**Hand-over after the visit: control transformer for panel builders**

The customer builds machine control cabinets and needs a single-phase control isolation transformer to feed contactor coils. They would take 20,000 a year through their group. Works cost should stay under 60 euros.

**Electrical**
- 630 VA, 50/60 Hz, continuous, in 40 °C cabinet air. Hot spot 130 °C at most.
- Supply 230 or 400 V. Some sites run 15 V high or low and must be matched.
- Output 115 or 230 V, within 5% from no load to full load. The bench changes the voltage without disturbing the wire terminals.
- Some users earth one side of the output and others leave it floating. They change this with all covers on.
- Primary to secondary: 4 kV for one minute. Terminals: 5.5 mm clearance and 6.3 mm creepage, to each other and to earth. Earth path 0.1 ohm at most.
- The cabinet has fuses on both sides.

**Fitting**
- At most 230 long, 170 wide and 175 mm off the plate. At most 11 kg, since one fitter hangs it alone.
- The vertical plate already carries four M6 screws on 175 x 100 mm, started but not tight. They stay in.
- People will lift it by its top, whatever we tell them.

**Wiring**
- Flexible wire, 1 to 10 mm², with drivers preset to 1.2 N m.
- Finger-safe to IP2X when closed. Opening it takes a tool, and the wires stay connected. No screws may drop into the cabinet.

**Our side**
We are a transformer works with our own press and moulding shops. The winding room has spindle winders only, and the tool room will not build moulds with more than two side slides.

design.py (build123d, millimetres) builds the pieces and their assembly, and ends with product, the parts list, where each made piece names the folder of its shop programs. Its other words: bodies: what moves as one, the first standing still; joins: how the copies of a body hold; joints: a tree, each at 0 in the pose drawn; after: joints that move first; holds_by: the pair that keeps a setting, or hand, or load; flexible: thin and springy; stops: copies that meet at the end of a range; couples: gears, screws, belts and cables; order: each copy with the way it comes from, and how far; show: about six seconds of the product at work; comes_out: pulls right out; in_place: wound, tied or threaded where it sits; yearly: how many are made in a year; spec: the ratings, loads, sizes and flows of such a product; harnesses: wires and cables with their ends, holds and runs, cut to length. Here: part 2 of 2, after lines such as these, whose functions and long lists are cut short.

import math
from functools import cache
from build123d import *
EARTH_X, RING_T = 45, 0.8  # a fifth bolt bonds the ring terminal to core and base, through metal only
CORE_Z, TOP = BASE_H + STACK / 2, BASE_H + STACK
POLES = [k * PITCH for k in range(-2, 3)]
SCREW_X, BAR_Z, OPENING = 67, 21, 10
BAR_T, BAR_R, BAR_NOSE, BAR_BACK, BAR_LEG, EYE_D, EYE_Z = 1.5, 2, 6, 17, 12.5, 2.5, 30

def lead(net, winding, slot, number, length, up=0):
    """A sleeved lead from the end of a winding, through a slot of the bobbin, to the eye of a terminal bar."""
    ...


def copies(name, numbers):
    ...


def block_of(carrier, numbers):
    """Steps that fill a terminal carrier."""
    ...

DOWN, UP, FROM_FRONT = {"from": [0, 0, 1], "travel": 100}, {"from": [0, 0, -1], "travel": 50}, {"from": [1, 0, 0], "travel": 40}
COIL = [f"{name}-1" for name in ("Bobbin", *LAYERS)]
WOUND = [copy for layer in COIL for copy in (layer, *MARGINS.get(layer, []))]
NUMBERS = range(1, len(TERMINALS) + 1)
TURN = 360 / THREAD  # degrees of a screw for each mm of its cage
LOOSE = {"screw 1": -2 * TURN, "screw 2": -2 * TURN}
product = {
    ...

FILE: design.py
    "order": [{"group": "coil", "steps": [{"put": COIL[:1]}, *[{"put": [layer], "in_place": "wound"} for layer in WOUND[1:]]]},
              {"group": "core", "steps": [{"put": ["E stack-1"]}, {"put": ["@coil"], "from": [1, 0, 0], "travel": 90}, {"put": ["I stack-1"], **FROM_FRONT}]},
              {"put": ["Base-1"]}, {"put": ["@core"], **DOWN},
              *block_of(1, NUMBERS[:5]), *block_of(2, NUMBERS[5:]),
              {"put": copies("Large washer", range(1, 5)), **DOWN}, {"put": copies("Spring washer", range(1, 6)), **DOWN},
              {"put": copies("Core screw", range(1, 5)), **DOWN}, {"put": ["Earth screw-1"], **DOWN}, {"put": copies("Flange nut", range(1, 6)), **UP},
              {"put": copies("Coupling link", (1, 2)), **DOWN}, {"put": ["Hood-1"], **DOWN}, {"put": copies("Terminal cover", (1, 2)), **DOWN},
              {"group": "link", "steps": [{"put": ["Earth link-1"]}, {"put": ["Link grip-1"], **FROM_FRONT}]}, {"put": ["@link"], **FROM_FRONT},
              {"put": ["Tag-1"], **DOWN}],
    "show": [{"move": LOOSE, "seconds": 1}, {"move": {"link": 25}, "seconds": 1}, {"move": {"screw 8": -OPENING * TURN}, "seconds": 2},
             {"move": {"link": 0}, "seconds": 1}, {"move": {"screw 1": 0, "screw 2": 0, "screw 8": 0}, "seconds": 2}],
    "harnesses": [
        lead("+15", "Primary 230 V winding", -2, 6, 40),
        lead("0", "Primary 230 V winding", -1, 7, 37),
        lead("-15", "Primary 230 V winding", 0, 8, 35),
        lead("230", "Primary 230 V winding", 1, 9, 36, -1),
        lead("230", "Primary 400 V winding", 1, 9, 34, 1),
        lead("400", "Primary 400 V winding", 2, 10, 36),
        lead("0 out", "Inner secondary winding", -1, 2, 28),
        lead("0 out", "Outer secondary winding", 0, 3, 24),
        lead("115 out", "Inner secondary winding", 1, 4, 28),
        lead("115 out", "Outer secondary winding", 2, 5, 30),
        {"name": "Earth", "after": "Earth screw-1",
         "ends": {"core": {"on": "Earth screw-1", "by": "ring M5", "at": [EARTH_X, 0, TOP], "out": [0, -1, 0]},
                  "bar": {"on": "Terminal bar-1", "by": "solder", "at": [SCREW_X - BAR_BACK, POLES[0], TOP + EYE_Z], "out": [-1, 0, 0]}},
         "runs": [["core", 50, "bar"]], "wires": [["PE", "core.1", "bar.1", "1.5 mm2 green-yellow"]]}],
    # Volts are the primary's and amps the secondary's at 115 V. It is not short-circuit proof: the panel holds its fuses.
    "spec": {"size": [206, 153, 157], "grams": 9000, "volts": 400, "amps": 5.5, "hz": 50, "watts": 630, "watts_lost": 48, "ka": 0.16, "cooling": "AN", "ip": 20,
             "loads": [{"joint": "screw 8", "newton_metres": 1.2}],
             "work": [{"drive": "screw 8", "by": "hand", "out": "cage 8", "travel": OPENING, "newtons": 1500}],
             "mates": [["E stack-1", "EI core 150"], ["Bobbin-1", "EI bobbin 150"]]},
}
